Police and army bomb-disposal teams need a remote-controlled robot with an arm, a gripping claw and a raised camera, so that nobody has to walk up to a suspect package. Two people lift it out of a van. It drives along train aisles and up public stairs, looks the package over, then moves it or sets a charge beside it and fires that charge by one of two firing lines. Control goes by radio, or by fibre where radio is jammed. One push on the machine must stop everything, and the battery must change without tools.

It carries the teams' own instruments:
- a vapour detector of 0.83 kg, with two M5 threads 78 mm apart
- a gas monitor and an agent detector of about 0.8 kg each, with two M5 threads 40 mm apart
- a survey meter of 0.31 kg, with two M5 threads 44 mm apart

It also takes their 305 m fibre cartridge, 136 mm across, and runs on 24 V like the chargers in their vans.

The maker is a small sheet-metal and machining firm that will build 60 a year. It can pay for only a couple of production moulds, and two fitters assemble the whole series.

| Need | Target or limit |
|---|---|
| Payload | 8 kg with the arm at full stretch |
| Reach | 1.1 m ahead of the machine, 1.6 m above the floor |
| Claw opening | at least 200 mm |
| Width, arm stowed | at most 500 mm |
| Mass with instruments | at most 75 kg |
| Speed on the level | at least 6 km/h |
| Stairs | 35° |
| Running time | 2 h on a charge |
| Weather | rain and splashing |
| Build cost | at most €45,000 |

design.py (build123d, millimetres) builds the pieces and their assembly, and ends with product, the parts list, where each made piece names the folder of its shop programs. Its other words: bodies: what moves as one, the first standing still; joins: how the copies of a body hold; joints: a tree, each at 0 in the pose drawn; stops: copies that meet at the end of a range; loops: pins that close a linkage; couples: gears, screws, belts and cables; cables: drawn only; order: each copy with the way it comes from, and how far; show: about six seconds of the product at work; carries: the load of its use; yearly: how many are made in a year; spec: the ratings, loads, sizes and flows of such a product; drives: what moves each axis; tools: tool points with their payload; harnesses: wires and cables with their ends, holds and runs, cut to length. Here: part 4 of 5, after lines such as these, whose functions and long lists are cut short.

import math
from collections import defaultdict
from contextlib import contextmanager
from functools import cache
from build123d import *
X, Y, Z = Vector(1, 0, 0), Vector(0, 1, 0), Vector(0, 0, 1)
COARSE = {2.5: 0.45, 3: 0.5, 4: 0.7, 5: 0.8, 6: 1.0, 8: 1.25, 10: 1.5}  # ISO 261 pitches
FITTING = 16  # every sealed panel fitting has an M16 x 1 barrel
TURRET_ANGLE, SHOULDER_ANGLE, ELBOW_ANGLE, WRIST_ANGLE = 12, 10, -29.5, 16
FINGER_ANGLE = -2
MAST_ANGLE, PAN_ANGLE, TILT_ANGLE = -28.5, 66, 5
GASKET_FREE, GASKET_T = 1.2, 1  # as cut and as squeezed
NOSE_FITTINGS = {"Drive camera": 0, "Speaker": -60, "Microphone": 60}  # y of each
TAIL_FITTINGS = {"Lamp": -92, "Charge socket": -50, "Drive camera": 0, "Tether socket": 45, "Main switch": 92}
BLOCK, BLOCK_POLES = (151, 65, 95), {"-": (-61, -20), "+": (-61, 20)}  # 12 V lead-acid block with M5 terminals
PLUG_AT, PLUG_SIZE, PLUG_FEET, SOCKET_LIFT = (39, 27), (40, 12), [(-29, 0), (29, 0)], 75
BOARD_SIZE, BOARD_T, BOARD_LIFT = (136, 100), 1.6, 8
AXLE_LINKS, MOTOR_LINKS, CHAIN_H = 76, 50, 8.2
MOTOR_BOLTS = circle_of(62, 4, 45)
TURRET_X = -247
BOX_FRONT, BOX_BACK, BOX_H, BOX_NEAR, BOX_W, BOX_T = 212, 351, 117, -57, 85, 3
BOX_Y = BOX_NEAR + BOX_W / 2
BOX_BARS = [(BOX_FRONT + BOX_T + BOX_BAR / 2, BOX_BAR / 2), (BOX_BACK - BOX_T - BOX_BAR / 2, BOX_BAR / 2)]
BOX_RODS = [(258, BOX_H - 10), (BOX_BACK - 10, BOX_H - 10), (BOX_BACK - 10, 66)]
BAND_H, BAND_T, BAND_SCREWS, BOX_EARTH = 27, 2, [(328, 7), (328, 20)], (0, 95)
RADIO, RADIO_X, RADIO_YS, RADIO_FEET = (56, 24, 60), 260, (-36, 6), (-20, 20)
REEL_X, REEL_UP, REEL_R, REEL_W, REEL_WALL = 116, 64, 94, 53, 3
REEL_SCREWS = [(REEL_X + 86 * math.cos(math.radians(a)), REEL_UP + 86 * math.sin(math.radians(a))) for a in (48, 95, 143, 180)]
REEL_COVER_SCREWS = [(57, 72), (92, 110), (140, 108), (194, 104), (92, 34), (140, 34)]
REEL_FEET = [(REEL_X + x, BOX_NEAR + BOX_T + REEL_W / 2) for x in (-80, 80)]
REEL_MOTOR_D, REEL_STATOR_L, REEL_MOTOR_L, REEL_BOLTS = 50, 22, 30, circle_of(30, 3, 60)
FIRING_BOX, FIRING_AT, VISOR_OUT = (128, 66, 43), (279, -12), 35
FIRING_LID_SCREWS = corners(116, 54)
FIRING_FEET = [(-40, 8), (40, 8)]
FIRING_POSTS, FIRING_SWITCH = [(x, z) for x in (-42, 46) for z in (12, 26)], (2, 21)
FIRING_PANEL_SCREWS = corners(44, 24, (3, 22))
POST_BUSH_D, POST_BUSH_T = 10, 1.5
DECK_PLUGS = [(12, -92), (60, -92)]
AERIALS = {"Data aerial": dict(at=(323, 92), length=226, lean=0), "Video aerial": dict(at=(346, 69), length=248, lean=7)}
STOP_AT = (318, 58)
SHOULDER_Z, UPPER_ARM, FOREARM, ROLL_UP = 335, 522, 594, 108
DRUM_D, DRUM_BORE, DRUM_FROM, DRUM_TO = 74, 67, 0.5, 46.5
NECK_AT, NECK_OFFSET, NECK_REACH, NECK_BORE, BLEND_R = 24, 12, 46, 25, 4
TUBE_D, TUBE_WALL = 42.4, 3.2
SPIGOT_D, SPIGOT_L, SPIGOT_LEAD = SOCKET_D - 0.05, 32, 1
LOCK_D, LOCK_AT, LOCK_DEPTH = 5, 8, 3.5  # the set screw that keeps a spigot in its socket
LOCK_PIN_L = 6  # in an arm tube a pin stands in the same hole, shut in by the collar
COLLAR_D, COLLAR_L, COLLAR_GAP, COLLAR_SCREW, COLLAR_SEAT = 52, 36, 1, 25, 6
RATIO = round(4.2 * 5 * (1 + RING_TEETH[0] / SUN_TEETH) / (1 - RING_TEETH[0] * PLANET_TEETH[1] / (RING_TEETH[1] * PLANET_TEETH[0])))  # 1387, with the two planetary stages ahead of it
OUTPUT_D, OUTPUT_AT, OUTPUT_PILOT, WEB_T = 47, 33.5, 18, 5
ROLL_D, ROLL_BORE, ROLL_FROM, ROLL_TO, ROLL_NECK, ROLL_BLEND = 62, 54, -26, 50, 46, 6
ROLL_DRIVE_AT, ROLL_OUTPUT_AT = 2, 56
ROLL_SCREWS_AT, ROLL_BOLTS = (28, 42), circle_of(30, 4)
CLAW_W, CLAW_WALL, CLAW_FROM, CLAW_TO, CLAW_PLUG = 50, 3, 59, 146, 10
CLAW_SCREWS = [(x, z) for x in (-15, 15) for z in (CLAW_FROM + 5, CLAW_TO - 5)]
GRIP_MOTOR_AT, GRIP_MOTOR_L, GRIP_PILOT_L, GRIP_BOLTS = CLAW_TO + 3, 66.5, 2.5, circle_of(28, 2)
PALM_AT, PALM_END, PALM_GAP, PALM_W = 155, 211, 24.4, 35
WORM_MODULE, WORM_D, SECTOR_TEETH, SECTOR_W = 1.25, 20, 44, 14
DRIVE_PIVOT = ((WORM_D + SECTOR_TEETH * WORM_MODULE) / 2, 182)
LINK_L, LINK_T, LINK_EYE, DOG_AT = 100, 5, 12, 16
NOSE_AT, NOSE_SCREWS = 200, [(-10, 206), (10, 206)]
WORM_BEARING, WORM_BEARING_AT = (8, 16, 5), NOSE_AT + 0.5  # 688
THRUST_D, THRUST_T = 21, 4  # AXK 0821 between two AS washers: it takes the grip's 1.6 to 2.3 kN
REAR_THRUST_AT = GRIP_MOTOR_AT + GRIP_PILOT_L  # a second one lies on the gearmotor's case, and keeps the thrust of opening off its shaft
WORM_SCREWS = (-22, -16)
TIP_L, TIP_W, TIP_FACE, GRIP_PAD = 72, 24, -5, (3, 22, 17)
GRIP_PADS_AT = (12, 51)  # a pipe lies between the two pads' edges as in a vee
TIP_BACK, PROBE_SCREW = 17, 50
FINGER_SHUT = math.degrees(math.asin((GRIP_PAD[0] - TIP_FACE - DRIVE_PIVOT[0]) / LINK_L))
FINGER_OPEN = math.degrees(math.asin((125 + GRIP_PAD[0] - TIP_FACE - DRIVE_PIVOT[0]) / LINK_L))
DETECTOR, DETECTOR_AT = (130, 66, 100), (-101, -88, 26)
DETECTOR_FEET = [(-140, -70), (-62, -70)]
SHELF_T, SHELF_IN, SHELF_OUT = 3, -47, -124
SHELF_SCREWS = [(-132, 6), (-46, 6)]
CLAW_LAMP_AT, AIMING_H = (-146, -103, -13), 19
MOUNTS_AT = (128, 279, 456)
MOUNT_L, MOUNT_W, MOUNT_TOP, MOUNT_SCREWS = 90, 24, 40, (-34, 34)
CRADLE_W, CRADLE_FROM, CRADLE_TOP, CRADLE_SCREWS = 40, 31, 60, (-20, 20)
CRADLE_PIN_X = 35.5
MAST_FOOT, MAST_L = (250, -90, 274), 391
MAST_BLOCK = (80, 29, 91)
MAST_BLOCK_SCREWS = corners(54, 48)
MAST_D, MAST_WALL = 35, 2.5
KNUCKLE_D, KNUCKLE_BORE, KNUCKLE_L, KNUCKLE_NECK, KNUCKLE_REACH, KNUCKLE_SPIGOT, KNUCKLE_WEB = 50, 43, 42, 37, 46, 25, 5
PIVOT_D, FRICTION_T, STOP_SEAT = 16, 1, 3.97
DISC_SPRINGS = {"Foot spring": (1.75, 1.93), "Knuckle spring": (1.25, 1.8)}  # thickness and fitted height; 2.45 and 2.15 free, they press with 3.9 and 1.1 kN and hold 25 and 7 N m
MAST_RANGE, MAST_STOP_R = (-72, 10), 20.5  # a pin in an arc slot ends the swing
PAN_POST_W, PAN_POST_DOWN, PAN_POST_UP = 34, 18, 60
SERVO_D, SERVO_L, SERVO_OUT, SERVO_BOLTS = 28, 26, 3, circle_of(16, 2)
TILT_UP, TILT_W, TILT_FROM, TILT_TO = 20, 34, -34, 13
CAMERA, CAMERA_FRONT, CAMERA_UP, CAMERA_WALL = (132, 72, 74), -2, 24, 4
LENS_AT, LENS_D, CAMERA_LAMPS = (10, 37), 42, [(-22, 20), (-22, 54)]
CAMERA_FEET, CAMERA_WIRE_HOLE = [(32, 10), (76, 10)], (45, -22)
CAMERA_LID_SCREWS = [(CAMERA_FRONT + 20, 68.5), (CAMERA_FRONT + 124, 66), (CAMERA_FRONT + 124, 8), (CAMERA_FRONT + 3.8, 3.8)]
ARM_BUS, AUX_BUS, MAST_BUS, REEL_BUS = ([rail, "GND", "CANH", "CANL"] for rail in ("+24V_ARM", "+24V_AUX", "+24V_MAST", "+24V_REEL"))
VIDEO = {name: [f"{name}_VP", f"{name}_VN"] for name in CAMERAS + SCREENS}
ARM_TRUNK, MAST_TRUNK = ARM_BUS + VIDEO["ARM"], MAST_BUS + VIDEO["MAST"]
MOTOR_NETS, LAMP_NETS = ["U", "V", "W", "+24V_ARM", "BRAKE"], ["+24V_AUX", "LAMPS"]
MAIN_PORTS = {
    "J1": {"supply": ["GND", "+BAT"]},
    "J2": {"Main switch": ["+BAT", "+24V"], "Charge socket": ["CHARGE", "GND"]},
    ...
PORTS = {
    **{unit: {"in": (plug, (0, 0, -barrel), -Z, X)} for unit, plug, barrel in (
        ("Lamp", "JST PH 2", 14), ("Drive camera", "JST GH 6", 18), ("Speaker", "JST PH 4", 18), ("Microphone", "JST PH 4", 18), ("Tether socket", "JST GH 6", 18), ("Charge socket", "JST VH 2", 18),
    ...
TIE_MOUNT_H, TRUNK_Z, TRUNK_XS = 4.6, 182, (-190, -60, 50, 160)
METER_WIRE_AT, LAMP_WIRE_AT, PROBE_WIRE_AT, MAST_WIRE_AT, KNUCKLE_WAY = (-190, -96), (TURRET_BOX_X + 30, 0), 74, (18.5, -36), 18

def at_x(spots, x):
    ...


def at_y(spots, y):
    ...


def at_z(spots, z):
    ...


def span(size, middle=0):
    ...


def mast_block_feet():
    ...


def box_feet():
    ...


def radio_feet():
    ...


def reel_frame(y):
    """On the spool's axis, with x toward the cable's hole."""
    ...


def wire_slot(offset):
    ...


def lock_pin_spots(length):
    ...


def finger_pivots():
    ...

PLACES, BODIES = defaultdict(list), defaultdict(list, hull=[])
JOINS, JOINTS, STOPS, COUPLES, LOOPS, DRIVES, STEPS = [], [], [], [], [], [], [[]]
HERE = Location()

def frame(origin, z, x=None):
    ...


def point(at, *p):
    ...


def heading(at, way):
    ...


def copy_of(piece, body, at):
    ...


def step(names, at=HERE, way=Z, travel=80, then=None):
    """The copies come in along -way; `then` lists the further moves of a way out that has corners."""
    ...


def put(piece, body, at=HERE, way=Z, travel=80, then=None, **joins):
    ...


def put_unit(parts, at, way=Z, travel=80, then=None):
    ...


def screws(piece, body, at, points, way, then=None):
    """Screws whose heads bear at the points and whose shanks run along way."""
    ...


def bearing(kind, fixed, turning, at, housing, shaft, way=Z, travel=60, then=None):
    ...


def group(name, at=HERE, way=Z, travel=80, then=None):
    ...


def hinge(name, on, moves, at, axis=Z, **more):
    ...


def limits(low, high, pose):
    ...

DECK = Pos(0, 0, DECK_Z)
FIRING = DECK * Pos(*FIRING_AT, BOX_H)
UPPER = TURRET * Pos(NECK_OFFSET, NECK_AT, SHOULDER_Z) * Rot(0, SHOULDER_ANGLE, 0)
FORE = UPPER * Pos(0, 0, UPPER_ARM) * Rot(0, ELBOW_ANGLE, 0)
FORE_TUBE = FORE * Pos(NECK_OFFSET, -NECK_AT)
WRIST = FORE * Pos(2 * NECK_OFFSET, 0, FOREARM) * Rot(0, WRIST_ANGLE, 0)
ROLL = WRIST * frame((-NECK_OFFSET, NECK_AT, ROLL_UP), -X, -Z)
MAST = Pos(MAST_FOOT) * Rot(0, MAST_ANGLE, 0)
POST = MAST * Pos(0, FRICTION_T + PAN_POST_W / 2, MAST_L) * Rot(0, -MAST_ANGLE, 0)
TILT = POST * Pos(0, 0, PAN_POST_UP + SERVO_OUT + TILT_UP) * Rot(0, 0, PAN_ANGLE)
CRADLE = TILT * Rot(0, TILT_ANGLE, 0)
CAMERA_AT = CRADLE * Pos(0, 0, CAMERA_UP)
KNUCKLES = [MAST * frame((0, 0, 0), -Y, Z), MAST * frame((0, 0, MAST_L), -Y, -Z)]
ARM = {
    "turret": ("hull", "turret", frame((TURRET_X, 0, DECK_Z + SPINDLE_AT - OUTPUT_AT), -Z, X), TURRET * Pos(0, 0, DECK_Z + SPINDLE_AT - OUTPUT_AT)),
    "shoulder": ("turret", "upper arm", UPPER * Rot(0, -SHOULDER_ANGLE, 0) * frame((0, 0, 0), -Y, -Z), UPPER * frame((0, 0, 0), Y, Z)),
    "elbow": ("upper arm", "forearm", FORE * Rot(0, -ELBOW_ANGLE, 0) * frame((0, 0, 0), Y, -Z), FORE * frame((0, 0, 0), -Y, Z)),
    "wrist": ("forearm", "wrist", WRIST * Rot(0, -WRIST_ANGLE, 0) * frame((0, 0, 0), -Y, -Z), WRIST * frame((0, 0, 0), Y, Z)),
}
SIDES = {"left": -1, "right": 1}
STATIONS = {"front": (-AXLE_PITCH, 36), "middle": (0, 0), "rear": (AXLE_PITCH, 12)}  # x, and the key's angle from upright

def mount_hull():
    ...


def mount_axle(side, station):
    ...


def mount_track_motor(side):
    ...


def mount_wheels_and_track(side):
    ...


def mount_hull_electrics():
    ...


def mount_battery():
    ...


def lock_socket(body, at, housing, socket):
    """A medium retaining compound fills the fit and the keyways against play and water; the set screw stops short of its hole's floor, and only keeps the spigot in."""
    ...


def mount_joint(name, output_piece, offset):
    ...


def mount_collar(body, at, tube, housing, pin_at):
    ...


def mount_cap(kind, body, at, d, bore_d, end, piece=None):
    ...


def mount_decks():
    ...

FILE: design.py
def mount_rear_deck_fittings(under):
    near, far = DECK * Pos(0, BOX_NEAR), DECK * Pos(0, BOX_NEAR + BOX_W)
    axis, cover = near * reel_frame(BOX_T), near * Pos(0, BOX_T + REEL_W)
    with group("reel"):
        put("Reel cheek", "hull", near)
        motor = put_unit({"Reel motor": "hull", "Reel rotor": "spool"}, axis)
        screws("Flat screw M3x8", "hull", axis, at_z(REEL_BOLTS, -BOX_T), Z)
        put("Reel case", "hull", near * Pos(0, BOX_T), Y)
        screws("Tapping screw 4.2x13", "hull", near, at_y(REEL_SCREWS, 0), Y)
        put("Fibre spool", "spool", axis)
        screws("Button screw M3x8", "spool", axis, at_z(REEL_BOLTS, REEL_MOTOR_L + 3), -Z)
        put("Reel cover", "hull", cover, Y)
        screws("Tapping screw 4.2x13", "hull", cover, at_y(REEL_SCREWS, BOX_T), -Y)
    hinge("reel", "hull", "spool", axis * Pos(0, 0, REEL_STATOR_L))
    DRIVES.append({"joint": "reel", "by": motor, "rated": 0.25, "peak": 0.5, "speed": 2250})  # it pays out and winds in at the robot's speed, with 4 N on the fibre
    screws("Tapping screw 4.2x16", "hull", under, at_z(REEL_FEET, 0), Z)
    for piece, y in zip(("Data radio", "Video radio"), RADIO_YS):
        put(piece, "hull", DECK * Pos(RADIO_X, y), travel=170)
    screws("Cap screw M5x12", "hull", under, at_z(radio_feet(), 0), Z)
    with group("equipment box", travel=170):
        box = put("Equipment box", "hull", DECK)
        for x, z in BOX_BARS:
            put("Box bar", "hull", DECK * Pos(x, BOX_Y, z), -Z, glue=box)
    screws("Cap screw M5x16", "hull", under, at_z(box_feet(), 0), Z)
    put("Firing box", "hull", FIRING)
    screws("Button screw M4x6", "hull", FIRING, at_z(FIRING_FEET, 3), -Z)
    screws("Post bush M10x6", "hull", FIRING, at_y(FIRING_POSTS, -FIRING_BOX[1] / 2), Y)
    screws("Binding post M6x10", "hull", FIRING, at_y(FIRING_POSTS, -FIRING_BOX[1] / 2 - POST_BUSH_T), Y)
    screws("Button screw M3x6", "hull", FIRING, at_y(FIRING_PANEL_SCREWS, 1 - FIRING_BOX[1] / 2), Y)
    put("Arming switch", "hull", FIRING * frame(at_y([FIRING_SWITCH], 1 - FIRING_BOX[1] / 2)[0], -Y, X))
    put("Near box plate", "hull", near, -Y, 100)
    step([copy_of("Tie rod", "hull", near * frame(p, Y)) for p in at_y(BOX_RODS, 0)], way=Y, travel=200)
    screws("Button screw M4x10", "hull", near, at_y(BOX_RODS, -BOX_T), Y)
    screws("Flat screw M4x12", "hull", near, at_y(BOX_BARS, -BOX_T), Y)
    put("Box band", "hull", DECK, -Y)
    screws("Button screw M4x6", "hull", near, at_y(BAND_SCREWS, -BOX_T - BAND_T), Y)
    screws("Button screw M4x6", "hull", DECK, at_x([BOX_EARTH], BOX_BACK), -X)
    screws("Button screw M4x6", "hull", near, at_y(REEL_COVER_SCREWS, -BOX_T), Y)
    put("Mast block", "hull", Pos(MAST_FOOT) * Pos(0, FRICTION_T), -Y)
    screws("Cap screw M5x16", "hull", under, at_z(mast_block_feet(), 0), Z)
    screws("Button screw M4x35", "hull", Pos(MAST_FOOT), at_y(MAST_BLOCK_SCREWS, FRICTION_T), Y)
    put("Conduit bush", "hull", Pos(MAST_FOOT) * Pos(0, FRICTION_T) * frame((8 - MAST_BLOCK[0] / 2, *MAST_WIRE_AT), -X), travel=30, then=[(0, -80, 0)], press="Mast block-1")
    put("Tie mount", "hull", under * frame((130, -70, 0), -Z, X), glue="Rear deck-1")
    lid = FIRING * Pos(0, 0, FIRING_BOX[2] + GASKET_T)
    put("Firing gasket", "hull", lid * Pos(0, 0, -GASKET_T))
    put("Firing lid", "hull", lid)
    screws("Black screw M4x12", "hull", lid, at_z(FIRING_LID_SCREWS, 6), -Z)
    put("Far box plate", "hull", far, Y, 120)
    screws("Button screw M4x10", "hull", far, at_y(BOX_BARS + BOX_RODS, BOX_T), -Y)
    for spot, turn in zip(DECK_PLUGS, (130, 0)):
        put("Deck plug", "hull", DECK * Pos(spot) * Rot(0, 0, turn), travel=200)
    put("Stop button", "hull", DECK * Pos(STOP_AT), travel=200)
    for name, aerial in AERIALS.items():
        put(name, "hull", DECK * Pos(aerial["at"]), travel=280)


def mount_arm():
    lower = "Shoulder output housing-1"
    for piece, body, axis, length, turn, joint in (("Upper arm tube", "upper arm", UPPER * Pos(NECK_OFFSET, NECK_AT), UPPER_ARM, 180, "elbow"), ("Forearm tube", "forearm", FORE_TUBE, FOREARM, 0, "wrist")):
        at = axis * Pos(0, 0, NECK_REACH) * Rot(0, 0, turn)
        tube = put(piece, body, at)
        low_pin, high_pin = (at * frame(spot, way) * Pos(0, 0, SPIGOT_D / 2 - LOCK_DEPTH) for spot, way in lock_pin_spots(length - 2 * NECK_REACH))
        mount_collar(body, axis * Pos(0, 0, NECK_REACH + COLLAR_L / 2), tube, lower, low_pin)
        housing, lower = mount_joint(joint, "Output housing", -NECK_OFFSET)
        mount_collar(body, axis * Pos(0, 0, length - NECK_REACH - COLLAR_L / 2), tube, housing, high_pin)
    lock_socket("wrist", ARM["wrist"][3], lower, put("Roll housing", "wrist", ROLL, -X))
    # Each range is the joint's own; the controller keeps the arm clear of the mast's camera
    hinge("turret", "hull", "turret", ARM["turret"][3], range=limits(-120, 120, TURRET_ANGLE))
    hinge("shoulder", "turret", "upper arm", UPPER, Y, range=limits(-90, 90, SHOULDER_ANGLE))
    hinge("elbow", "upper arm", "forearm", FORE, Y, range=limits(-170, 100, ELBOW_ANGLE))
    hinge("wrist", "forearm", "wrist", WRIST, Y, range=limits(-90, 90, WRIST_ANGLE))


def mount_finger(name, at):
    links, guide, tip = f"{name} finger", f"{name} guide", f"{name} tip"
    drive_at, guide_at = (at * Pos(x, 0, z) * Rot(0, FINGER_ANGLE, 0) for x, z in finger_pivots())
    tip_at = drive_at * Pos(0, 0, LINK_L) * Rot(0, -FINGER_ANGLE, 0)

    def pin(body, where, z, length, seats):
        put(f"Dowel 5x{length}", body, where * frame((0, -length / 2, z), Y), travel=60, press=seats)

    with group(links, at, X):
        sector = put(f"{name.title()} sector", links, drive_at * frame((0, 0, 0), -Y, X))
        pair = [put("Drive link", links, drive_at * Pos(0, y), Y * math.copysign(1, y)) for y in span(SECTOR_W + LINK_T)]
        pin(links, drive_at, DOG_AT, 24, [sector, *pair])
    pin(links, drive_at, 0, 35, [sector, *pair])
    guides = [put("Guide link", guide, guide_at * Pos(0, y), X) for y in span(SECTOR_W + LINK_T)]
    pin(guide, guide_at, 0, 35, guides)
    with group(tip, at):
        fingertip = put("Fingertip", tip, tip_at)
        for z in GRIP_PADS_AT:
            put("Grip pad", tip, tip_at * Pos(TIP_FACE, 0, z), -X, glue=fingertip)
    pin(links, drive_at, LINK_L, 24, pair)
    pin(guide, guide_at, LINK_L, 24, guides)
    if name == "upper":
        put("Finger probe", tip, tip_at, X)
        screws("Black screw M4x12", tip, tip_at, [(TIP_BACK + 5, 0, PROBE_SCREW)], -X)
    else:
        screws("Black screw M4x8", tip, tip_at, [(TIP_BACK, 0, PROBE_SCREW)], -X)
    hinge(links, "claw", links, drive_at, Y, range=limits(FINGER_SHUT, FINGER_OPEN, FINGER_ANGLE))
    hinge(guide, "claw", guide, guide_at, Y)
    hinge(tip, links, tip, tip_at, Y)
    LOOPS.append({"between": [tip, guide], "at": point(guide_at, 0, 0, LINK_L), "axis": heading(at, Y)})

def mount_claw():
    with group("roll drive", ROLL):
        case, output = unit = put_unit({"Roll actuator": "wrist", "Roll output": "claw"}, ROLL)
        rings = put_unit({"Roll slip ring": "wrist", "Roll slip ring rotor": "claw"}, ROLL * Pos(0, 0, ROLL_DRIVE_AT), -Z)
        JOINS.extend([ring, seat, "glue"] for ring, seat in zip(rings, unit))
    put("Aiming camera", "wrist", ROLL, -X)
    screws("Black screw M4x30", "wrist", ROLL, [(-ROLL_D / 2 - AIMING_H, 0, z) for z in ROLL_SCREWS_AT], X)
    put("Shelf arm", "wrist", ROLL, Y)
    put("Detector shelf", "wrist", WRIST, -Y)
    screws("Cap screw M4x55", "wrist", ROLL, [(0, NECK_AT - SHELF_IN + SHELF_T, z) for z in ROLL_SCREWS_AT], -Y)
    put("Claw base", "claw", ROLL)
    screws("Cap screw M4x12", "claw", ROLL, at_z(ROLL_BOLTS, ROLL_OUTPUT_AT + 6), -Z)

    def body_screws(z):
        for s in (-1, 1):
            screws("Button screw M3x8", "claw", ROLL, at_y([p for p in CLAW_SCREWS if abs(p[1] - z) < CLAW_PLUG], s * CLAW_W / 2), Y * -s)

    with group("claw", ROLL):
        put("Palm", "claw", ROLL)
        shaft_at = ROLL * Rot(0, 0, -FINGER_ANGLE * SECTOR_TEETH)
        motor = [copy_of("Grip motor", "claw", ROLL * Pos(0, 0, GRIP_MOTOR_AT)), copy_of("Grip motor shaft", "worm", shaft_at * Pos(0, 0, GRIP_MOTOR_AT))]
        step(motor, ROLL, -Z)
        screws("Button screw M3x12", "claw", ROLL, at_z(GRIP_BOLTS, PALM_AT), -Z)
        step([copy_of("Thrust washer", "claw", ROLL * Pos(0, 0, REAR_THRUST_AT)), copy_of("Thrust cage", "worm", ROLL * Pos(0, 0, REAR_THRUST_AT + 1))], ROLL)
        with group("worm with its bearings", ROLL):  # pressed together on the bench, with the worm's hub on the anvil
            worm = put("Worm", "worm", shaft_at * Pos(0, 0, DRIVE_PIVOT[1]))
            step([copy_of("Thrust cage", "worm", ROLL * Pos(0, 0, NOSE_AT - THRUST_T)), copy_of("Thrust washer", "claw", ROLL * Pos(0, 0, NOSE_AT - 1))], ROLL)
            with group("nose", ROLL):
                bearing("Worm bearing", "claw", "worm", ROLL * Pos(0, 0, WORM_BEARING_AT), put("Nose block", "claw", ROLL), worm, -Z)
        screws("Set screw M4x5", "worm", shaft_at, [(0, 8, DRIVE_PIVOT[1] + z) for z in WORM_SCREWS], -Y)
        for s in (-1, 1):
            screws("Button screw M3x10", "claw", ROLL, at_y(NOSE_SCREWS, s * PALM_W / 2), Y * -s)
        mount_finger("lower", ROLL)
        mount_finger("upper", ROLL * Rot(0, 0, 180))
        body = put("Claw body", "claw", ROLL, -Z, 120)
        body_screws(CLAW_TO)
        put("Cable bush", "claw", ROLL * frame((CLAW_WALL - CLAW_W / 2, 0, PROBE_WIRE_AT), -X), press=body)
    body_screws(CLAW_FROM)
    hinge("roll", "wrist", "claw", ROLL * Pos(0, 0, ROLL_TO))
    hinge("worm", "claw", "worm", ROLL * Pos(0, 0, DRIVE_PIVOT[1]))
    COUPLES.append({"follows": "worm", "drive": "lower finger", "ratio": -SECTOR_TEETH, "between": [worm, "Lower sector-1"]})
    COUPLES.append({"follows": "upper finger", "drive": "worm", "ratio": -1 / SECTOR_TEETH, "between": ["Upper sector-1", worm]})
    DRIVES.append({"joint": "roll", "by": [case, output], "rated": 14, "peak": 28, "speed": 90, "brake": True})
    DRIVES.append({"joint": "lower finger", "by": motor, "rated": 22, "peak": 30, "speed": 8})  # half of 3 N m x 44 x 0.35 with the worm in moly grease, for 220 N of grip


def mount_instruments():
    put("Claw camera", "wrist", WRIST, -Z, 100)
    put_unit({"Claw lamp": "wrist", "Claw lamp hood": "wrist"}, WRIST * frame(CLAW_LAMP_AT, -X), travel=300)
    screws("Button screw M6x12", "wrist", WRIST, at_y(SHELF_SCREWS, SHELF_OUT), Y)
    for piece, z in zip(("Gas monitor", "Instrument hub", "Agent detector"), MOUNTS_AT):
        at = FORE_TUBE * Pos(0, 0, z)
        if piece == "Instrument hub":
            put("Wire bush", "forearm", at * frame((TUBE_D / 2 - TUBE_WALL - 1, 0, 0), X), press="Forearm tube-1")
        put("Tube mount", "forearm", at, X)
        screws("Cap screw M4x12", "forearm", at, [(MOUNT_TOP - 10.5, 0, s) for s in MOUNT_SCREWS], -X)
        with group(piece.lower(), at, X):
            put(piece, "forearm", at * Pos(CRADLE_TOP, 0))
            put("Instrument cradle", "forearm", at, -X)
            screws("Cap screw M5x12", "forearm", at, [(CRADLE_TOP - 5, 0, s) for s in CRADLE_SCREWS], X)
        screws("Cap screw M4x16", "forearm", at, [(CRADLE_PIN_X, -CRADLE_W / 2, s) for s in CRADLE_SCREWS], Y)


def mount_detector():
    put_unit({"Vapour detector": "wrist", "Detector screen": "wrist", "Detector keypad": "wrist"}, WRIST * Pos(DETECTOR_AT), -Y)
    screws("Button screw M5x10", "wrist", WRIST, at_z(DETECTOR_FEET, DETECTOR_AT[2] - SHELF_T), Z)


def mount_servo(name, fixed, moving, at):
    unit = put_unit({"Servo case": fixed, "Servo output": moving}, at)
    DRIVES.append({"joint": name, "by": unit, "rated": 1.5, "peak": 3, "speed": 90})
    return unit


def mount_mast():
    foot, top = KNUCKLES
    washers = [put("Friction washer", "hull", foot * Pos(0, 0, -FRICTION_T), travel=150, glue="Mast block-1")]
    pins = [put("Dowel 4x10", "hull", Pos(MAST_FOOT) * frame((0, 7.5, -MAST_STOP_R), -Y), travel=150, press="Mast block-1")]
    with group("mast", way=-Y, travel=150):
        tube = put("Mast tube", "mast", MAST * Pos(0, -KNUCKLE_L / 2, KNUCKLE_REACH))
        knuckles = []
        for k, at in enumerate(KNUCKLES, 1):
            with group(f"knuckle {k}", at, -X):
                knuckles.append(put("Mast knuckle", "mast", at, glue=tube))  # epoxy fills the raw tube's play
                put("Mast grommet", "mast", at * frame((KNUCKLE_REACH + KNUCKLE_SPIGOT - 6, 0, KNUCKLE_L / 2), X), press=knuckles[-1])
            screws("Black screw M4x8", "mast", at, [(KNUCKLE_REACH + 12, 0, (KNUCKLE_L - MAST_D) / 2)], Z)
    pan = POST * Pos(0, 0, PAN_POST_UP) * Rot(0, 0, PAN_ANGLE)
    with group("camera head", way=Y):
        post = put("Pan post", "post", POST)
        washers.append(put("Friction washer", "post", top * Pos(0, 0, -FRICTION_T), glue=post))
        pins.append(put("Dowel 4x10", "post", POST * frame((0, 6.5 - PAN_POST_W / 2, MAST_STOP_R), -Y), press=post))
        with group("pan drive"):
            unit = mount_servo("pan", "post", "head", pan)
            rings = put_unit({"Pan slip ring": "post", "Pan slip ring rotor": "head"}, pan * Pos(0, 0, -SERVO_L), -Z)
            JOINS.extend([ring, seat, "glue"] for ring, seat in zip(rings, unit))
        screws("Set screw M3x3", "post", POST, [(0, PAN_POST_W / 2, PAN_POST_UP - z) for z in (7, 19)], -Y)
        put("Tilt housing", "head", TILT)
        screws("Cap screw M3x8", "head", TILT, at_z(SERVO_BOLTS, 3 - TILT_UP), -Z)
        for spot in at_z(SERVO_BOLTS, 9.5):
            put("Blanking plug", "head", TILT * Pos(spot), press="Tilt housing-1")
        with group("tilt drive", tilt := CRADLE * frame((0, TILT_FROM, 0), -Y, X)):
            servo, _ = mount_servo("tilt", "head", "camera", tilt)
            put("Cable bush", "head", tilt * Pos(0, 0, -SERVO_L), -Z, press=servo)
        screws("Set screw M3x3", "head", TILT, [(0, TILT_FROM + y, TILT_W / 2) for y in (7, 19)], -Z)
        cradle = put("Camera cradle", "camera", CRADLE, -Y)
        put("Tilt bush", "camera", CRADLE * frame((0, TILT_FROM - SERVO_OUT, 0), -Y), press=cradle)
        screws("Button screw M3x8", "camera", CRADLE, at_y(SERVO_BOLTS, TILT_FROM - SERVO_OUT - 3), Y)
        case = put("Camera case", "camera", CAMERA_AT)
        put("Pivot bush", "camera", CAMERA_AT * Pos(*CAMERA_WIRE_HOLE, -3), -Z, 20, press=case)  # it shuts the case round the wires
        put("Zoom module", "camera", CAMERA_AT, Y)
        screws("Cap screw M4x12", "camera", CAMERA_AT, at_z(CAMERA_FEET, -3), Z)
        put("Camera window", "camera", CAMERA_AT * frame((CAMERA_FRONT + 2, *LENS_AT), -X), glue=case)
        put("Camera bezel", "camera", CAMERA_AT * Pos(CAMERA_FRONT, 0), -X)
        for spot in CAMERA_LAMPS:
            put("Lamp", "camera", CAMERA_AT * frame((CAMERA_FRONT - 2, *spot), -X))
    for at, body, (spring, (_, height)) in zip(KNUCKLES, ("hull", "post"), DISC_SPRINGS.items()):
        put(spring, body, at * Pos(0, 0, KNUCKLE_WEB))
        put("Mast pivot", body, at * Pos(0, 0, KNUCKLE_WEB + height))
    put("Pivot bush", "post", top * Pos(0, 0, -2), press="Mast pivot-2")
    lid = CAMERA_AT * Pos(0, CAMERA[1] / 2 + GASKET_T)
    put("Camera gasket", "camera", lid * Pos(0, -GASKET_T), Y)
    put("Camera lid", "camera", lid, Y)
    screws("Button screw M3x8", "camera", lid, at_y(CAMERA_LID_SCREWS, 2), -Y)
    hinge("mast", "hull", "mast", MAST, Y, range=limits(*MAST_RANGE, MAST_ANGLE), holds_by=[washers[0], knuckles[0]], after={"pan": -PAN_ANGLE})
    hinge("knuckle", "mast", "post", MAST * Pos(0, 0, MAST_L), Y, range=limits(-MAST_RANGE[1], -MAST_RANGE[0], -MAST_ANGLE), holds_by=[washers[1], knuckles[1]])
    STOPS.extend({"joint": joint["name"], "at": end, "between": [knuckle, pin]} for joint, knuckle, pin in zip(JOINTS[-2:], knuckles, pins) for end in joint["range"])
    hinge("pan", "post", "head", pan)
    hinge("tilt", "head", "camera", TILT * Pos(0, TILT_FROM), Y, range=limits(-90, 50, TILT_ANGLE))  # further up, the cradle would meet the mast's upper hinge at some pan angles


def mount_caps():
    for name, (fixed, moving, at, out) in ARM.items():
        if name != "turret":
            mount_cap("Joint cap", fixed, at, DRUM_D, DRUM_BORE, DRUM_TO, "Shoulder cap" if name == "shoulder" else None)
            mount_cap("Joint cap", moving, out, DRUM_D, DRUM_BORE, DRUM_TO)
    mount_cap("Roll cap", "wrist", ROLL * Rot(180, 0, 0), ROLL_D, ROLL_BORE, -ROLL_FROM)
    for at in KNUCKLES:
        mount_cap("Knuckle cap", "mast", at, KNUCKLE_D, KNUCKLE_BORE, KNUCKLE_L)


def mount_robot():
    mount_hull()
    for side in SIDES:
        mount_track_motor(side)
    for side in SIDES:
        for station in STATIONS:
            mount_axle(side, station)
    for side in SIDES:
        mount_wheels_and_track(side)
    mount_hull_electrics()
    mount_decks()
    mount_arm()
    mount_claw()
    mount_detector()
    mount_instruments()
    mount_mast()
    mount_caps()
    mount_battery()


mount_robot()

# ---------------------------------------------------------------- wiring

# Rails, all 24 V, from two 12 V blocks with an 80 A fuse between them:
#   +DRIVE     100 A contactor -> track amplifier -> both track motors: 50 A at their rating, 56 A on stairs, 96 A for ten seconds (Contactor feed, Amplifier feed and return, Left and Right motor)
#   +BAT       15 A fuse -> main board (Power); the key switch makes +24V of it; CHARGE comes in through a 3 A fuse and a diode
#   +24V_ARM   stop relay and 10 A fuse -> the four joint boards, each with its motor, brake and two encoders, then roll and grip drives, instruments and arm cameras;
#              the rated lift at full speed asks 7.3 A, and the controller slows the joints at 7.5 A
#   +24V_MAST  stop relay and 1 A fuse -> pan and tilt drives, zoom camera and its lamps (Deck plugs, Mast, Head)
#   +24V_REEL  stop relay and 1 A fuse -> the fibre reel's motor and, through its slip ring, the cartridge (Deck plugs, Tether lead, Spool lead)
#   +24V_FIRE  stop relay and 0.5 A fuse -> the isolated charger of the firing capacitor and the two firing relays (Firing)
#   +24V_AUX   3 A fuse -> radios, tether socket, drive cameras, speaker, microphone, lamps, survey meter (Signal, Tail, Front deck, Radios)
#   RUN        +24V_AUX through the stop button -> contactor coil, stop relay and track brakes: a press cuts tracks, arm, mast, reel and firing, and sets every brake
# The 15 A and 10 A blade fuses are reached through the battery's opening
# Commands and readings go by one twisted CAN pair at 125 kbit/s, which allows the 2.7 m branches; each camera's composite video has a twisted pair of its own to the main board's switch, but for the claw and aiming cameras, which share one

HARNESSES = []
FINE, PAIR, MOTOR_WIRE, BUS_WIRE, FEED_WIRE, HEAVY, MAIN = "AWG26 PTFE", "AWG26 PTFE twisted", "AWG22 PTFE", "AWG20 PTFE", "AWG16 PTFE", "AWG10 PTFE", "AWG8 silicone"
PAIRS = {"CANH": "yellow", "CANL": "green", **{net: colour for pair in VIDEO.values() for net, colour in zip(pair, ("white", "grey"))}}
COLOURS = {"GND": "black", "U": "brown", "V": "orange", "W": "white", **PAIRS}
NANO_FIT_AMPS = 8  # with AWG20 and two pins loaded


def place_of(copy):
    piece, number = copy.rsplit("-", 1)
    return PLACES[piece][int(number) - 1]


def port(copy, name="in", **more):
    kind, mouth, out, row = PORTS[copy.rsplit("-", 1)[0]][name]
    at = place_of(copy)
    return {"on": copy, "by": kind, "at": point(at, *mouth), "out": heading(at, out), "row": heading(at, row), **more}


def header(reference, board="Main board-1", **more):
    return {"board": board, "ref": reference, **more}


def tie(number, bundle_d):
    at = place_of(copy := f"Tie mount-{number}")
    return {"tie": copy, "at": point(at, 0, 0, TIE_MOUNT_H + bundle_d / 2), "along": heading(at, X)}


def bush(copy, middle=3):
    return {"by": copy, "at": point(place_of(copy), 0, 0, middle), "along": heading(place_of(copy), Z)}


def fork(spot, along=X, at=HERE):
    return {"at": point(at, *spot), "along": heading(at, along)}


def via(at, *spots):
    return [point(at, *spot) for spot in spots]


def wires(nets, a, b, size, amps, first=1, second=1):
    return [[net, f"{a}.{first + k}", f"{b}.{second + k}", f"{PAIR if net in PAIRS else size} {COLOURS.get(net, 'red' if net[0] == '+' else 'blue')}", 0.05 if net in PAIRS else amps] for k, net in enumerate(nets)]


def board_wires(reference, size, amps):
    """From one of the main board's ports to the ends that are named after its groups of pins."""
    rows, first = [], 1
    for end, nets in MAIN_PORTS[reference].items():
        rows += wires(nets, reference, end, size, amps, first) if end != "spare" else []
        first += len(nets)
    return rows


def harness(name, after, ends, runs, rows, holds=None):
    HARNESSES.append({"name": name, "after": after, "ends": ends, "holds": holds or {}, "runs": runs, "wires": rows})


def jumper(name, after, a, b, length, way, nets, size, amps):
    harness(name, after, {"a": a, "b": b}, [["a", length, *way, "b"]], wires(nets, "a", "b", size, amps))


def ready_made(name, after, a, b, length, way, kind, d, holds=None):
    HARNESSES.append({"name": name, "after": after, "ends": {"a": a, "b": b}, "holds": holds or {}, "runs": [["a", length, *way, "b"]], "cables": [{"kind": kind, "d": d, "from": "a", "to": "b", "amps": 0.2}]})


def wire_hull():
    after, amplifier, fuse, socket = "Main switch-1", "Track amplifier-1", "Fuse holder-1", "Battery socket-1"
    jumper("Battery plus", "Battery fuse-1", port("Battery-2", "+"), port("Battery plug-1", "+"), 185, [[125, 73, 268], [70, 52, 270]], ["+PACK"], MAIN, 60)
    jumper("Battery minus", "Battery fuse-1", port("Battery-1", "-"), port("Battery plug-1", "-"), 180, [[75, 80, 268], [40, 50, 270]], ["GND"], MAIN, 60)
    jumper("Contactor feed", after, port(socket, "+"), port("Contactor-1"), 53, [], ["+PACK"], MAIN, 56)
    jumper("Amplifier feed", after, port("Contactor-1", "out"), port(amplifier, "+"), 45, [], ["+DRIVE"], MAIN, 56)
    jumper("Amplifier return", after, port(socket, "-"), port(amplifier, "-"), 80, [[14, -12, 156]], ["GND"], MAIN, 56)
    for k, (side, length, way) in enumerate((("left", 160, [[18, 0, 177], [58, -3, 174]]), ("right", 60, [])), 1):
        jumper(f"{side.title()} motor", after, port(amplifier, side, pitch=6), port(f"Track gearmotor-{k}", "motor"), length, way, [f"+{side.upper()}", f"-{side.upper()}"], HEAVY, 28)
    jumper("Fuse feed", after, port(socket, "board +"), port(fuse), 45, [], ["+PACK"], FEED_WIRE, 11)
    harness("Power", after, {"fuse": port(fuse, "out"), "return": port(socket, "board -"), "J1": header("J1")},
            [["fuse", 105, [72, 42, 152], "y"], ["return", 65, "y"], {"via": ["y", 115, [185, 32, 156], "J1"], "cover": "braid"}],
            wires(["+BAT"], "fuse", "J1", FEED_WIRE, 11, second=2) + wires(["GND"], "return", "J1", FEED_WIRE, 11), {"y": fork((124, 28, 162))})
    harness("Left brake", after, {"J10": header("J10"), "left brake": port("Track gearmotor-1", "brake")}, [["J10", 70, [182, 62, 136], "left brake"]], board_wires("J10", FINE, 0.3))
    harness("Signal", after,
            {**{unit: port(f"{unit}-1", keyed="labelled") for unit in NOSE_FITTINGS}, "amplifier": port(amplifier, "bus"), "contactor": port("Contactor-1", "coil"), "right brake": port("Track gearmotor-2", "brake"),
             **{reference: header(reference) for reference in ("J4", "J9", "J11")}},
            [*[[reference, length, [x, -75, 165], "t4"] for reference, length, x in (("J4", 150, 226), ("J9", 135, 208), ("J11", 130, 194))], {"via": ["t4", 115, "t3", 115, "t2", 135, "t1"], "cover": "braid"},
             ["t3", 135, [80, -98, 176], [80, -52, 150], "contactor"], ["t3", 170, [10, -104, 180], [-52, -58, 160], "amplifier"], ["t1", 145, [-220, -98, 172], [-196, -72, 135], "right brake"],
             ["t1", 135, [-290, -100, 172], "nose"], ["nose", 50, [-326, -62, 174], "Speaker"], ["nose", 100, [-322, -20, 174], "Drive camera"], ["nose", 165, [-318, 35, 174], "Microphone"]],
            board_wires("J4", FINE, 0.15) + board_wires("J9", FINE, 0.2) + board_wires("J11", FINE, 0.3),
            {**{f"t{k}": tie(k, 6) for k in (1, 2, 3, 4)}, "nose": fork((-308, -82, 172), Vector(-1, 2).normalized())})
    harness("Tail", after,
            {**{unit: port(f"{unit}-{2 if unit == 'Drive camera' else 1}", keyed="labelled") for unit in MAIN_PORTS["J3"]}, "J3": header("J3")},
            [["J3", 24, "y"], *[["y", length, [322, 0.7 * TAIL_FITTINGS[unit] - 4, 164], unit] for unit, length in zip(MAIN_PORTS["J3"], (65, 95, 105))]], board_wires("J3", FINE, 0.15), {"y": fork((305, -19, 140), Z)})
    harness("Key and charge", after, {**{unit: port(f"{unit}-1", keyed="by length") for unit in MAIN_PORTS["J2"]}, "J2": header("J2")},
            [["J2", 110, [310, 62, 152], "Main switch"], ["J2", 115, [318, -10, 146], [320, -40, 156], "Charge socket"]], board_wires("J2", FEED_WIRE, 3))


def wire_decks():
    """The runs to the main board hang free, so that a deck lifts before it is unplugged."""
    harness("Front deck", "Survey meter-1",
            {"turret": header("J1", "Joint board-1", amps=NANO_FIT_AMPS), "meter": port("Survey meter-1", fitted_in_place=True, exit=[1, 0, 0]), "left lamp": port("Lamp-2"), "right lamp": port("Lamp-3"),
             "J5": header("J5", after="@front deck", fitted_in_place=True), "J6": header("J6", after="@front deck", fitted_in_place=True, amps=8.5)},
            [["turret", 180, *via(ARM["turret"][2], (24, -14, 50)), [-190, 12, 146], [-165, 6, 184], "t"], {"via": ["meter", 135, [-205, -112, 280], "bush"], "cover": "white sleeve"},
             ["bush", 160, [-160, -60, 196], "t"], ["t", 110, [*LAMP_WIRE_AT, 212], "box"], *[["box", 155, [TURRET_X, s * 52, 248], [-282, s * 36, 258], f"{side} lamp"] for side, s in SIDES.items()],
             {"via": ["t", 235, [-25, -10, 192], [60, -18, 190], "y"], "cover": "braid"}, ["y", 100, [178, -12, 160], "J5"], ["y", 90, [180, 6, 160], "J6"]],
            board_wires("J5", FINE, 0.1) + board_wires("J6", BUS_WIRE, 7.5),
            {"t": tie(5, 5), "bush": bush("Cable bush-1"), "box": fork((-176, 0, 238)), "y": fork((140, 0, 184))})
    harness("Deck plugs", "Video aerial-1", {"reel": port("Deck plug-1", keyed="by length"), "mast": port("Deck plug-2", keyed="by length"), "J7": header("J7")},
            [["reel", 140, [50, -74, 184], "t"], ["mast", 90, [85, -80, 188], "t"], {"via": ["t", 240, [200, -30, 196], [270, -20, 180], "J7"], "cover": "braid"}], board_wires("J7", FINE, 0.7), {"t": tie(6, 3.6)})
    harness("Radios", "Video radio-1", {"data": port("Data radio-1", "bus", keyed="labelled"), "video": port("Video radio-1", "bus", keyed="labelled"), "stop": port("Stop button-1"), "J8": header("J8")},
            [*[[end, 75, [309, y, 214], "y"] for end, y in (("data", -30), ("video", 0))], ["stop", 85, [308, 25, 184], "y"], ["y", 125, [250, 5, 170], [275, -12, 140], "J8"]],
            board_wires("J8", FINE, 0.8), {"y": fork((285, -8, 190))})
    for kind, length, way in (("Data", 182, [[318, -4, 216], [314, 28, 188], [314, 68, 172]]), ("Video", 185, [[326, 8, 216], [332, 28, 168], [334, 56, 158]])):
        ready_made(f"{kind} aerial lead", "Video radio-1", port(f"{kind} radio-1", "aerial"), port(f"{kind} aerial-1"), length, way, "RG178 coax", 1.8)
    posts = {f"post {k}": port(f"Binding post M6x10-{k}") for k in (1, 2, 3, 4)}  # at safe, the switch lays each armed post on its return
    harness("Firing", "Arming switch-1", {"J12": header("J12", fitted_in_place=True), "switch": port("Arming switch-1", pitch=2.2), **posts},
            [{"via": ["J12", 195, [312, -14, 190], [328, -14, 235], "t", 100, [322, -13, 306], [286, -12, 318], "y"], "cover": "twisted"}, ["y", 28, *via(FIRING, (1, -4, 20)), "switch"],
             *[["y", 75, *via(FIRING, (0.6 * x, 2, z + 6)), post] for post, (x, z) in zip(posts, FIRING_POSTS)]],
            board_wires("J12", FINE, 1) + [row for k in (1, 2) for row in wires([f"+ARMED{k}"], "switch", f"post {2 * k}", FINE, 1, 4 + k) + wires([f"RETURN{k}"], "switch", f"post {2 * k - 1}", FINE, 1, 2 * k)],
            {"y": fork((0, 0, 8), Z, FIRING), "t": {"tie": "Tie rod-3", "at": point(DECK, BOX_RODS[2][0] - 5.4, BOX_Y, BOX_RODS[2][1]), "along": list(Z)}})
    on_cheek = {"t": {"by": "tape", "on": "Reel cheek-1", "at": [56, BOX_NEAR + BOX_T + 2.1, 274], "along": [0.95, 0, 0.3]}}
    ready_made("Tether lead", "Reel case-1", port("Deck plug-1", "out", by="solder", after="Deck plug-1"), port("Reel motor-1"), 95, [[-10, -56, 270], [23, -46, 266], "t", 38], "moulded sensor cable", 4, on_cheek)
    jumper("Spool lead", "Fibre spool-1", port("Reel rotor-1", "out"), port("Fibre spool-1"), 35, [], REEL_BUS + VIDEO["FIBRE"], FINE, 0.1)


def through_joint(name, offset, length, hold):
    """From a joint board's second header through the hollow shaft into the next link's neck; a braid keeps it from chafing."""
    _, _, at, out = ARM[name]
    way = via(at, (-2.5, 0, 40), (0, 0, 30), (0, 0, -OUTPUT_AT))
    if name != "turret":
        way += via(out * wire_slot(offset), (4, 0, 41), (17, 0, 43), (28, 0, 37.5), (36, 0, 31)) + via(out, (48, offset, 25))
    return {"via": ["a", length, *way, hold], "cover": "braid"}


def into_joint(name):
    return via(ARM[name][2], (45, -NECK_OFFSET, 25), (29, -NECK_OFFSET, 32))


def wire_arm():
    boards = {name: f"Joint board-{k}" for k, name in enumerate(ARM, 1)}
    for k, (name, (_, _, at, _)) in enumerate(ARM.items(), 1):
        harness(f"{name.title()} motor", boards[name], {"board": header("J3", boards[name]), "motor": port(f"Motor stator-{k}", "phases"), "brake": port(f"Brake body-{k}", "coil")},
                [["board", 33, *via(at, (27, 10, 35)), "motor"], ["board", 30, *via(at, (26, 13, 33)), "brake"]],
                wires(MOTOR_NETS[:3], "board", "motor", MOTOR_WIRE, 4.5) + wires(MOTOR_NETS[3:], "board", "brake", FINE, 0.15, 4))

    def ends(a, b):
        return {end: header(reference, boards[joint], fitted_in_place=True, keyed="by length", amps=NANO_FIT_AMPS) for end, reference, joint in (("a", "J2", a), ("b", "J1", b))}

    harness("Turret", "@shoulder joint", ends("turret", "shoulder"), [through_joint("turret", 0, 126, "g"), ["g", 65, *into_joint("shoulder"), "b"]],
            wires(ARM_TRUNK, "a", "b", BUS_WIRE, 7.5), {"g": bush("Wire grommet-1")})
    harness("Upper arm", "@elbow joint", ends("shoulder", "elbow"),
            [through_joint("shoulder", NECK_OFFSET, 175, "g1"), {"via": ["g1", 385, "g2"], "cover": "braid"}, ["g2", 65, *into_joint("elbow"), "b"]],
            wires(ARM_TRUNK, "a", "b", BUS_WIRE, 7.5), {"g1": bush("Wire grommet-2"), "g2": bush("Wire grommet-3")})
    harness("Forearm", "@wrist joint", {**ends("elbow", "wrist"), "hub": port("Instrument hub-1", "bus", fitted_in_place=True, amps=NANO_FIT_AMPS)},
            [through_joint("elbow", -NECK_OFFSET, 170, "g1"), {"via": ["g1", 185, "y", 275, "g2"], "cover": "braid"}, ["g2", 65, *into_joint("wrist"), "b"],
             ["y", 70, *via(FORE_TUBE, (20, 0, MOUNTS_AT[1])), "hub"]],
            wires(ARM_BUS, "a", "hub", BUS_WIRE, 5) + wires(ARM_BUS, "hub", "b", BUS_WIRE, 4.5, 5) + wires(VIDEO["ARM"], "a", "b", PAIR, 0, 5, 5),
            {"g1": bush("Wire grommet-4"), "g2": bush("Wire grommet-5"), "y": fork((0, 0, MOUNTS_AT[1] - 25), Z, FORE_TUBE)})
    harness("Wrist", "@roll drive", {"a": ends("wrist", "wrist")["a"], "b": port("Roll actuator-1", fitted_in_place=True)},
            [through_joint("wrist", -NECK_OFFSET, 170, "g"), ["g", 50, *via(ROLL, (22, -4, -10), (12, -12, -16)), "b"]], wires(ARM_TRUNK, "a", "b", BUS_WIRE, 2.6), {"g": bush("Wire grommet-6")})
    jumper("Roll slip ring", "@roll drive", port("Roll actuator-1", "claw"), port("Roll slip ring-1"), 40, via(ROLL, (0, 9, -14)), ARM_BUS, FINE, 1.1)
    jumper("Aiming camera", "Aiming camera-1", port("Roll actuator-1", "camera", fitted_in_place=True), port("Aiming camera-1"), 23, via(ROLL, (-19, 0, -9)), ARM_TRUNK, FINE, 0.4)
    jumper("Grip motor", "Claw base-1", port("Roll slip ring rotor-1", "out"), port("Grip motor-1", fitted_in_place=True), 72, via(ROLL, (0, -4, 68), (2, -16, 74), (15, -16, 74), (16, -4, 72)), ARM_BUS, FINE, 1.1)
    link = place_of("Guide link-3")
    harness("Finger probe", "Cable bush-2", {"probe": port("Finger probe-1"), "motor": port("Grip motor-1", "probe", fitted_in_place=True)},
            [{"via": ["probe", 95, *via(link, (12, 5, LINK_L + 6)), "t", 175, *via(ROLL, (-64, 0, 154), (-40, 0, 116), (-42, 0, 88)), "bush"], "cover": "spiral"}, ["bush", 21, "motor"]],
            wires(["+PROBE", "GND"], "motor", "probe", FINE, 0.05), {"t": {"tie": "Guide link-3", "at": point(link, 5.2, 0, LINK_L / 2), "along": heading(link, Z)}, "bush": bush("Cable bush-2")})
    hub, cable = "Instrument hub-1", "moulded sensor cable"
    for name, a, b, length, way, kind in (
            ("Gas monitor", port(hub, "gas"), port("Gas monitor-1"), 75, via(FORE_TUBE, (68, -46, 234)), cable),
            ("Agent detector", port(hub, "agent"), port("Agent detector-1"), 145, via(FORE_TUBE, (56, -48, 296), (48, -34, 335)), cable),
            ("Agent data", port(hub, "data"), port("Agent detector-1", "data"), 95, via(FORE_TUBE, (95, -18, 352)), f"white {cable}"),
            ("Vapour detector", port("Aiming camera-1", "detector"), port("Vapour detector-1"), 125, via(WRIST, (8, -40, 130)), f"white {cable}")):
        ready_made(f"{name} lead", "@agent detector", a, b, length, way, kind, 3)
    on_arm = {"t": {"tie": "Shelf arm-1", "at": point(ROLL, 0, 52, ROLL_SCREWS_AT[0] - 8.6), "along": heading(ROLL, Y)}}
    ready_made("Claw camera lead", "@agent detector", port("Aiming camera-1", "claw camera"), port("Claw camera-1"), 135,
               [*via(WRIST, (30, 18, 146), (16, -6, 134), (-18, -8, 122)), "t", 170, *via(WRIST, (-18, -56, 98), (-4, -76, 56), (-6, -96, 12))], cable, 3, on_arm)


def wire_mast():
    def through(at):
        return via(at, (0, 0, -8), (0, 0, 12), (12, 0, KNUCKLE_L / 2))

    standing = {"after": "Mast pivot-2"}  # the wires are soldered to the pan drive first, then drawn down the mast
    harness("Mast", "Pan slip ring-1", {"plug": port("Deck plug-2", "out", **standing), "ring": port("Pan slip ring-1", pitch=1.1), "pan": port("Servo case-1")},
            [{"via": ["plug", 165, [112, -96, 248], [150, -88, 223], "bush"], "cover": "conduit 6"}, ["bush", 170, [246, -68, 246], [250, -68, 268], *through(KNUCKLES[0]), "g1"],
             {"via": ["g1", 265, "g2"], "cover": "braid"}, ["g2", 84, *through(KNUCKLES[1])[:0:-1], "relief", 42, *via(POST, (0, -3, 7)), "ring"], ["ring", 27, *via(place_of("Servo case-1"), (4, 0, -SERVO_L - 12)), "pan"]],
            wires(MAST_TRUNK, "plug", "ring", FINE, 0.7) + wires(MAST_BUS, "ring", "pan", FINE, 0.2),
            {"bush": bush("Conduit bush-1", 4) | standing, "g1": bush("Mast grommet-1") | standing, "g2": bush("Mast grommet-2") | standing, "relief": bush("Pivot bush-2") | standing})
    harness("Head", "Pan slip ring-1",
            {"ring": port("Pan slip ring rotor-1", "out", pitch=1.1), "tilt": port("Servo case-2", after="@tilt drive", pitch=1.1), "camera": port("Zoom module-1", after="Zoom module-1", fitted_in_place=True)},
            [["ring", 27, *via(TILT, (4, 5, -3)), "tilt"],
             ["tilt", 25, *via(TILT, (4, 3, 3)), "relief"],
             ["relief", 110, *via(CRADLE, (0, -40, 0), (12, -48, 0), (34, -40, -1), (*CAMERA_WIRE_HOLE, 14)), "seal"],
             ["seal", 110, *via(CAMERA_AT, (85, -22, 24), (106, -4, 24)), "camera"]],
            wires(MAST_TRUNK, "ring", "tilt", FINE, 0.5) + wires(MAST_TRUNK, "tilt", "camera", FINE, 0.3),
            {"relief": bush("Cable bush-3") | {"after": "@tilt drive"}, "seal": bush("Pivot bush-1") | {"after": "Zoom module-1"}})
    harness("Camera lamps", "Lamp-5", {"camera": port("Zoom module-1", "lamps"), "lower": port("Lamp-4"), "upper": port("Lamp-5")},
            [["camera", 70, *via(CAMERA_AT, (106, -4, 46)), "y"], *[["y", 68, *via(CAMERA_AT, (34, -22, z)), end] for end, z in (("lower", 24), ("upper", 53))]],
            wires(["+LAMP", "GND"], "camera", "lower", FINE, 0.1) + wires(["+LAMP", "GND"], "camera", "upper", FINE, 0.1, 3), {"y": fork((70, -22, 44), X, CAMERA_AT)})


wire_hull()
wire_decks()
wire_arm()
wire_mast()

# ---------------------------------------------------------------- list of pieces

SHEET, BILLET, STEEL, STAINLESS = "aluminium 5052-H32", "aluminium 6061-T6", "mild steel S235", "stainless steel 304"
BLACK, OLIVE, GREY, DARK, GREEN = "#1e1d1a paint", "#38372f paint", "#5e5b57 paint", "#403e3c paint", "#2e3526 plastic"


def made(material, finish, *names, **more):
    return {name: {"folder": name.lower().replace(" ", "_"), "material": material, "finish": finish, **more} for name in names}


def bought(what, material, finish, grams, *threads, **more):
    return {"bought": what, "material": material, "finish": finish, "grams": grams, **({"threads": sum(threads, [])} if threads else {}), **more}


def threads(points, way, d, length, male=False, pitch=None):
    return [{"male": male, "d": d, "pitch": pitch or COARSE[d], "from": list(p), "to": list(Vector(p) + way * length)} for p in points]


def barrel(length=18):
    return threads([(0, 0, 0)], -Z, FITTING, length, True, 1)


NORMS = {"Cap screw": "ISO4762", "Button screw": "ISO7380", "Black screw": "ISO7380", "Flat screw": "ISO10642", "Set screw": "ISO4026", "Tapping screw": "TAPPING", "Rivet": "RIVET"}
# Cap screws are class 12.9. Every thread, the mast's pivots too, is set with a sealing threadlocker
# Axle housings, skid posts, box plates, the battery's plug and lid and all that stands on the decks are bedded in flange sealant, which is not drawn
COATS = {"Cap screw": "zinc steel", "Black screw": "blackened steel", "Set screw": "blackened steel", "Rivet": "zinc steel"}
FASTENERS = {name: {"bought": name.replace(kind, norm), "finish": COATS.get(kind, "stainless steel")} for name in PLACES for kind, norm in NORMS.items() if name.startswith(kind)}
BEARINGS = {f"{kind} bearing {ring} ring": {"bought": f"BEARING {size}"} for kind, size in (("Axle", 6004), ("Rotor", 6801), ("Worm", 688)) for ring in ("outer", "inner")}
DOWELS = {f"Dowel {d}x{length}": bought(f"hardened dowel pin {d} m6 x {length}, steel, ISO 8734", "hardened steel, 60 HRC", "ground steel", grams) for d, length, grams in ((4, 10, 1), (5, 24, 3.7), (5, 35, 5.4))}
SPINDLE_BEARING = "sealed ball bearing 6910, 50 x 72 x 12, 14.5 kN"
GEARMOTOR = "planetary gear motor 76 mm, 24 V 450 W, 30 to 1, 205 rpm light, 25 N m at 25 A, with spring-applied brake"
REEL_UNIT = "direct-drive hub motor 50 mm with bus driver and six-way slip ring, 24 V 10 W, 0.25 N m"
# Made to order, with carburised 25 degree teeth: the rated lift's 212 N m puts 970 N on each planet and 430 MPa on its tooth roots
REDUCER = f"three-stage compound planetary reducer 66 mm, hollow, {RATIO} to 1, 240 N m, with crossed roller output bearing"
TORQUE_MOTOR = "frameless torque motor 50 x 8, bore 26, 0.25 N m, 24 V winding"
BRAKE = "spring-applied brake 0.3 N m, 24 V, bore 12, 32 x 8.5"
ROLL_UNIT = "hollow-shaft servo actuator 54 mm, 24 V 30 W, 300 to 1, 14 N m, with brake, encoder, bus driver and two outlets limited to 2 A"
GRIP_UNIT = "planetary servo gear motor 36 mm with encoder and bus driver, 24 V 25 W, 60 rpm, 3 N m"
SERVO = "hollow-shaft servo actuator 28 mm, 24 V 5 W, self-locking, 1.5 N m, with encoder and bus driver"
THRUST = "needle thrust bearing AXK 0821 with two AS 0821 washers, 8 x 21 x 4"
LINCH = "linch pin 4.5 x 32 with a 35 mm spring ring"
VAPOUR = "hand-held vapour detector with display, 24 V 3 W"
CLAW_LIGHT = "LED spot lamp 22 mm with red hood, 24 V 3 W, fed through its M10 socket"
ON_CRADLE = threads([(0, 0, z) for z in CRADLE_SCREWS], X, 5, 9)
ON_DECK = threads([(x, 0, 0) for x in RADIO_FEET], Z, 5, 9)

PIECES = {
    **made(SHEET, BLACK, "Hull belly", "Hull side", "Deck frame", "Motor plate", "Board tray", "Power tray", "Front deck", "Rear deck", "Reel cheek", "Reel cover", "Firing lid", "Detector shelf", "Camera bezel"),
    **made(SHEET, OLIVE, "Equipment box", "Near box plate", "Far box plate", "Box band"),
    **made(SHEET, GREY, "Turret lid", "Camera lid", "Camera cradle"),
    **made("rubber EPDM", "black rubber", "Deck gasket", "Turret gasket", "Firing gasket", "Battery pad", "Grip pad"),
    **made("foam", "black rubber", "Hatch gasket", "Camera gasket"),  # closed-cell EPDM sponge, which stays squeezed far from the screws
    **made("rubber NR", "black rubber", "Track"),
    **made(STEEL, BLACK, "Track guide", "Front rail", "Rear rail"),
    **made(STEEL, "zinc steel", "Skid nut plate"),
    **made("stainless steel 303", "stainless steel", "Axle", "Rear axle", "Rotor shaft"),
    **made("stainless steel 303", "stainless steel", "Mast pivot", threads=threads([(0, 0, -15)], Z, PIVOT_D, 9, True, 1)),
    **made(STAINLESS, "stainless steel", "Wire tube"),
    **made("stainless steel 420", "blackened steel", "Drive link", "Guide link"),
    **made("case-hardening steel 16MnCr5", "blackened steel", "Lower sector", "Upper sector"),
    **made(BILLET, "aluminium", "Bearing spacer", "Sprocket spacer", "Box bar", "Motor carrier", "Turret tower"),
    **made(BILLET, BLACK, "Axle housing", "Wheel hub", "Skid post", "Rail block", "Firing box", "Collar front", "Collar back", "Claw base", "Claw body", "Palm", "Nose block", "Shelf arm", "Instrument cradle"),
    **made(BILLET, DARK, "Turret box", "Turret housing", "Turret spindle", "Drive housing", "Output housing", "Shoulder output housing", "Joint cap", "Shoulder cap", "Roll housing", "Roll cap", "Mast knuckle", "Knuckle cap"),
    **made(BILLET, GREY, "Upper arm tube", "Forearm tube", "Tube mount", "Fingertip", "Mast tube", "Tilt housing", "Camera case"),
    **made(BILLET, OLIVE, "Mast block", threads=threads([(0, 0, 0)], Y, PIVOT_D, 10, pitch=1)),
    **made(BILLET, GREY, "Pan post", threads=threads([(0, -PAN_POST_W / 2, 0)], Y, PIVOT_D, 8, pitch=1)),
    **made("PA6-GF30", "black plastic", "Wheel rim"),
    **made("acetal (POM)", "#2b2b2b plastic", "Skid shoe"),
    **made("PA12", "black plastic", "Reel case", "Battery case", "Battery lid"),
    **made("FR4", "green", "Main board", "Joint board"),
    **FASTENERS,
    **BEARINGS,
    **DOWELS,
    "Turret bearing outer ring": bought(SPINDLE_BEARING, "bearing steel", "ground steel", 80),
    "Turret bearing inner ring": bought(SPINDLE_BEARING, "bearing steel", "ground steel", 50),
    "Joint seal": {"bought": "ORING 62.5x2.5"},
    "Joint cap seal": {"bought": "ORING 65x1"},
    "Roll cap seal": {"bought": "ORING 52x1"},
    "Knuckle cap seal": {"bought": "ORING 41x1"},
    "Axle seal": bought("shaft seal DIN 3760 A 25 x 42 x 7", "rubber NBR", "black rubber", 11),
    "Turret seal": bought("V-ring seal for a 47 mm shaft", "rubber NBR", "black rubber", 4),
    "Wire grommet": bought("split rubber cable insert 25 x 6, bore 3.1", "rubber EPDM", "black rubber", 3),
    "Mast grommet": bought("split rubber cable insert 18 x 6, bore 2.6", "rubber EPDM", "black rubber", 1.6),
    "Cable bush": bought("rubber cable bush 8 x 6, bore 2.4", "rubber EPDM", "black rubber", 0.3),
    "Pivot bush": bought("split rubber cable insert 10 x 6, bore 2.6", "rubber EPDM", "black rubber", 0.5),
    "Conduit bush": bought("rubber cable bush 12 x 8, bore 8.6", "rubber EPDM", "black rubber", 0.5),
    "Wire bush": bought("rubber cable bush 10 x 5, bore 7", "rubber EPDM", "black rubber", 0.2),
    "Tilt bush": bought("rubber cable bush 7 x 3, bore 5", "rubber EPDM", "black rubber", 0.1),
    "Blanking plug": bought("rubber blanking plug for a 6 mm hole", "rubber EPDM", "black rubber", 0.2),
    "Shoe washer": bought("large washer 6.4 x 18 x 1.6", "stainless steel", "stainless steel", 2.8),
    "Tie mount": bought("adhesive cable tie mount 19 x 19", "PA6", "black plastic", 1),
    "Key": bought("parallel key DIN 6885 A 6 x 6 x 28", "steel", "steel", 7.5),
    "Lock pin": bought(f"parallel pin {LOCK_D} m6 x {LOCK_PIN_L}, stainless steel, DIN 7", "stainless steel", "stainless steel", 0.9),
    "End washer": bought("large washer 6.4 x 28 x 2", "stainless steel", "stainless steel", 9),

    "Linch washer": bought("shim ring DIN 988 20 x 28 x 2", "stainless steel", "blackened steel", 5),
    "Linch pin": bought(LINCH, "mild steel", "zinc steel", 9),
    "Linch pin ring": bought(LINCH, "spring steel", "zinc steel", 1.6, flexible=True),
    "Foot spring": bought("disc spring DIN 2093 A 31.5 x 16.3 x 1.75", "spring steel", "blackened steel", 7.8),
    "Knuckle spring": bought("disc spring DIN 2093 B 31.5 x 16.3 x 1.25", "spring steel", "blackened steel", 5.5),
    "Friction washer": bought("friction washer of brake lining, 16.4 x 34 x 1", "phenolic laminate", "#3a2f28 plastic", 1),
    "Tie rod": bought("hexagon standoff M4 x 85", "aluminium", "aluminium", 9, threads([(0, 0, 0)], Z, 4, 10), threads([(0, 0, BOX_W)], -Z, 4, 10)),
    "Board standoff M3x8": bought("hexagon standoff M3 x 8, male and female", "brass", "nickel", 2, threads([(0, 0, 0)], -Z, 3, 6, True), threads([(0, 0, BOARD_LIFT)], -Z, 3, 6)),
    "Socket standoff M4x75": bought("hexagon standoff M4 x 75, male and female", "brass", "nickel", 24, threads([(0, 0, 0)], -Z, 4, 6, True), threads([(0, 0, SOCKET_LIFT)], -Z, 4, 8)),
    "Thumb screw M6x60": bought("knurled thumb screw M6 x 60", "stainless steel", "blackened steel", 45, threads([(0, 0, -60)], Z, 6, 20, True)),
    "Tyre": bought("tubeless pneumatic tyre 8 x 3 inch (202 x 75) for a 5 inch rim, smooth", "rubber", "#38383a rubber", 560),
    "Rear tyre": bought("tubeless pneumatic tyre 8 x 3 inch (202 x 75) for a 5 inch rim, with shoulder lugs", "rubber", "#38383a rubber", 540),
    "Tyre valve": bought("angled snap-in tyre valve for an 8 mm hole", "rubber EPDM", "black rubber", 5),
    "Track carcass": bought("endless rubberised aramid cord band 73 x 1.2, 1810 long", "aramid fabric", "black rubber", 150),
    **dict.fromkeys(("Axle chain tensioner", "Motor chain tensioner"), bought("floating chain tensioner for 06B: two shoes that clip together with notched straps", "UHMW-PE", "#e8e6dc plastic", 8)),
    "Sprocket": bought("sprocket 06B-1, 15 teeth, bore 20, keyway 6, 18 long", "steel", "steel", 95, threads([(17, 0, 4)], -X, 5, 4.2)),
    "Axle chain": bought(f"roller chain 06B-1 with straight plates, {AXLE_LINKS} links", "steel", "grey steel", 296),
    "Motor chain": bought(f"roller chain 06B-1 with straight plates, {MOTOR_LINKS} links", "steel", "grey steel", 195),
    "Track gearmotor": bought(GEARMOTOR, "steel", "black paint", 3100, threads(at_z(MOTOR_BOLTS, 0), -Z, 6, 12)),
    "Track gearmotor shaft": bought(GEARMOTOR, "steel", "steel", 150),
    "Battery": bought("high-rate sealed lead-acid battery 12 V 8 Ah, 151 x 65 x 95, M5 terminals", "ABS", "dark grey plastic", 2600, threads(at_z(BLOCK_POLES.values(), BLOCK[2] + 4), -Z, 5, 10)),
    "Battery fuse": bought("MIDI bolt-down fuse 80 A, 32 V", "copper", "nickel", 5),
    "Battery vent": bought("bond-in membrane vent for a 12 mm hole", "PA6", "black plastic", 2),
    "Battery plug": bought("finger-proof blind-mate drawer plug, 2 poles, 100 A", "PBT", "black plastic", 40),
    "Battery socket": bought("blind-mate drawer socket, 2 poles, 100 A", "PBT", "black plastic", 45),
    "Track amplifier": bought("dual DC motor driver 24 V 2 x 60 A, set to 48 A for 10 seconds", "aluminium", "black paint", 300),
    "Contactor": bought("sealed DC contactor 24 V coil, 100 A, M5 terminals", "PBT", "black plastic", 150),
    "Fuse holder": bought("blade fuse holder with a 15 A fuse", "PBT", "black plastic", 20),
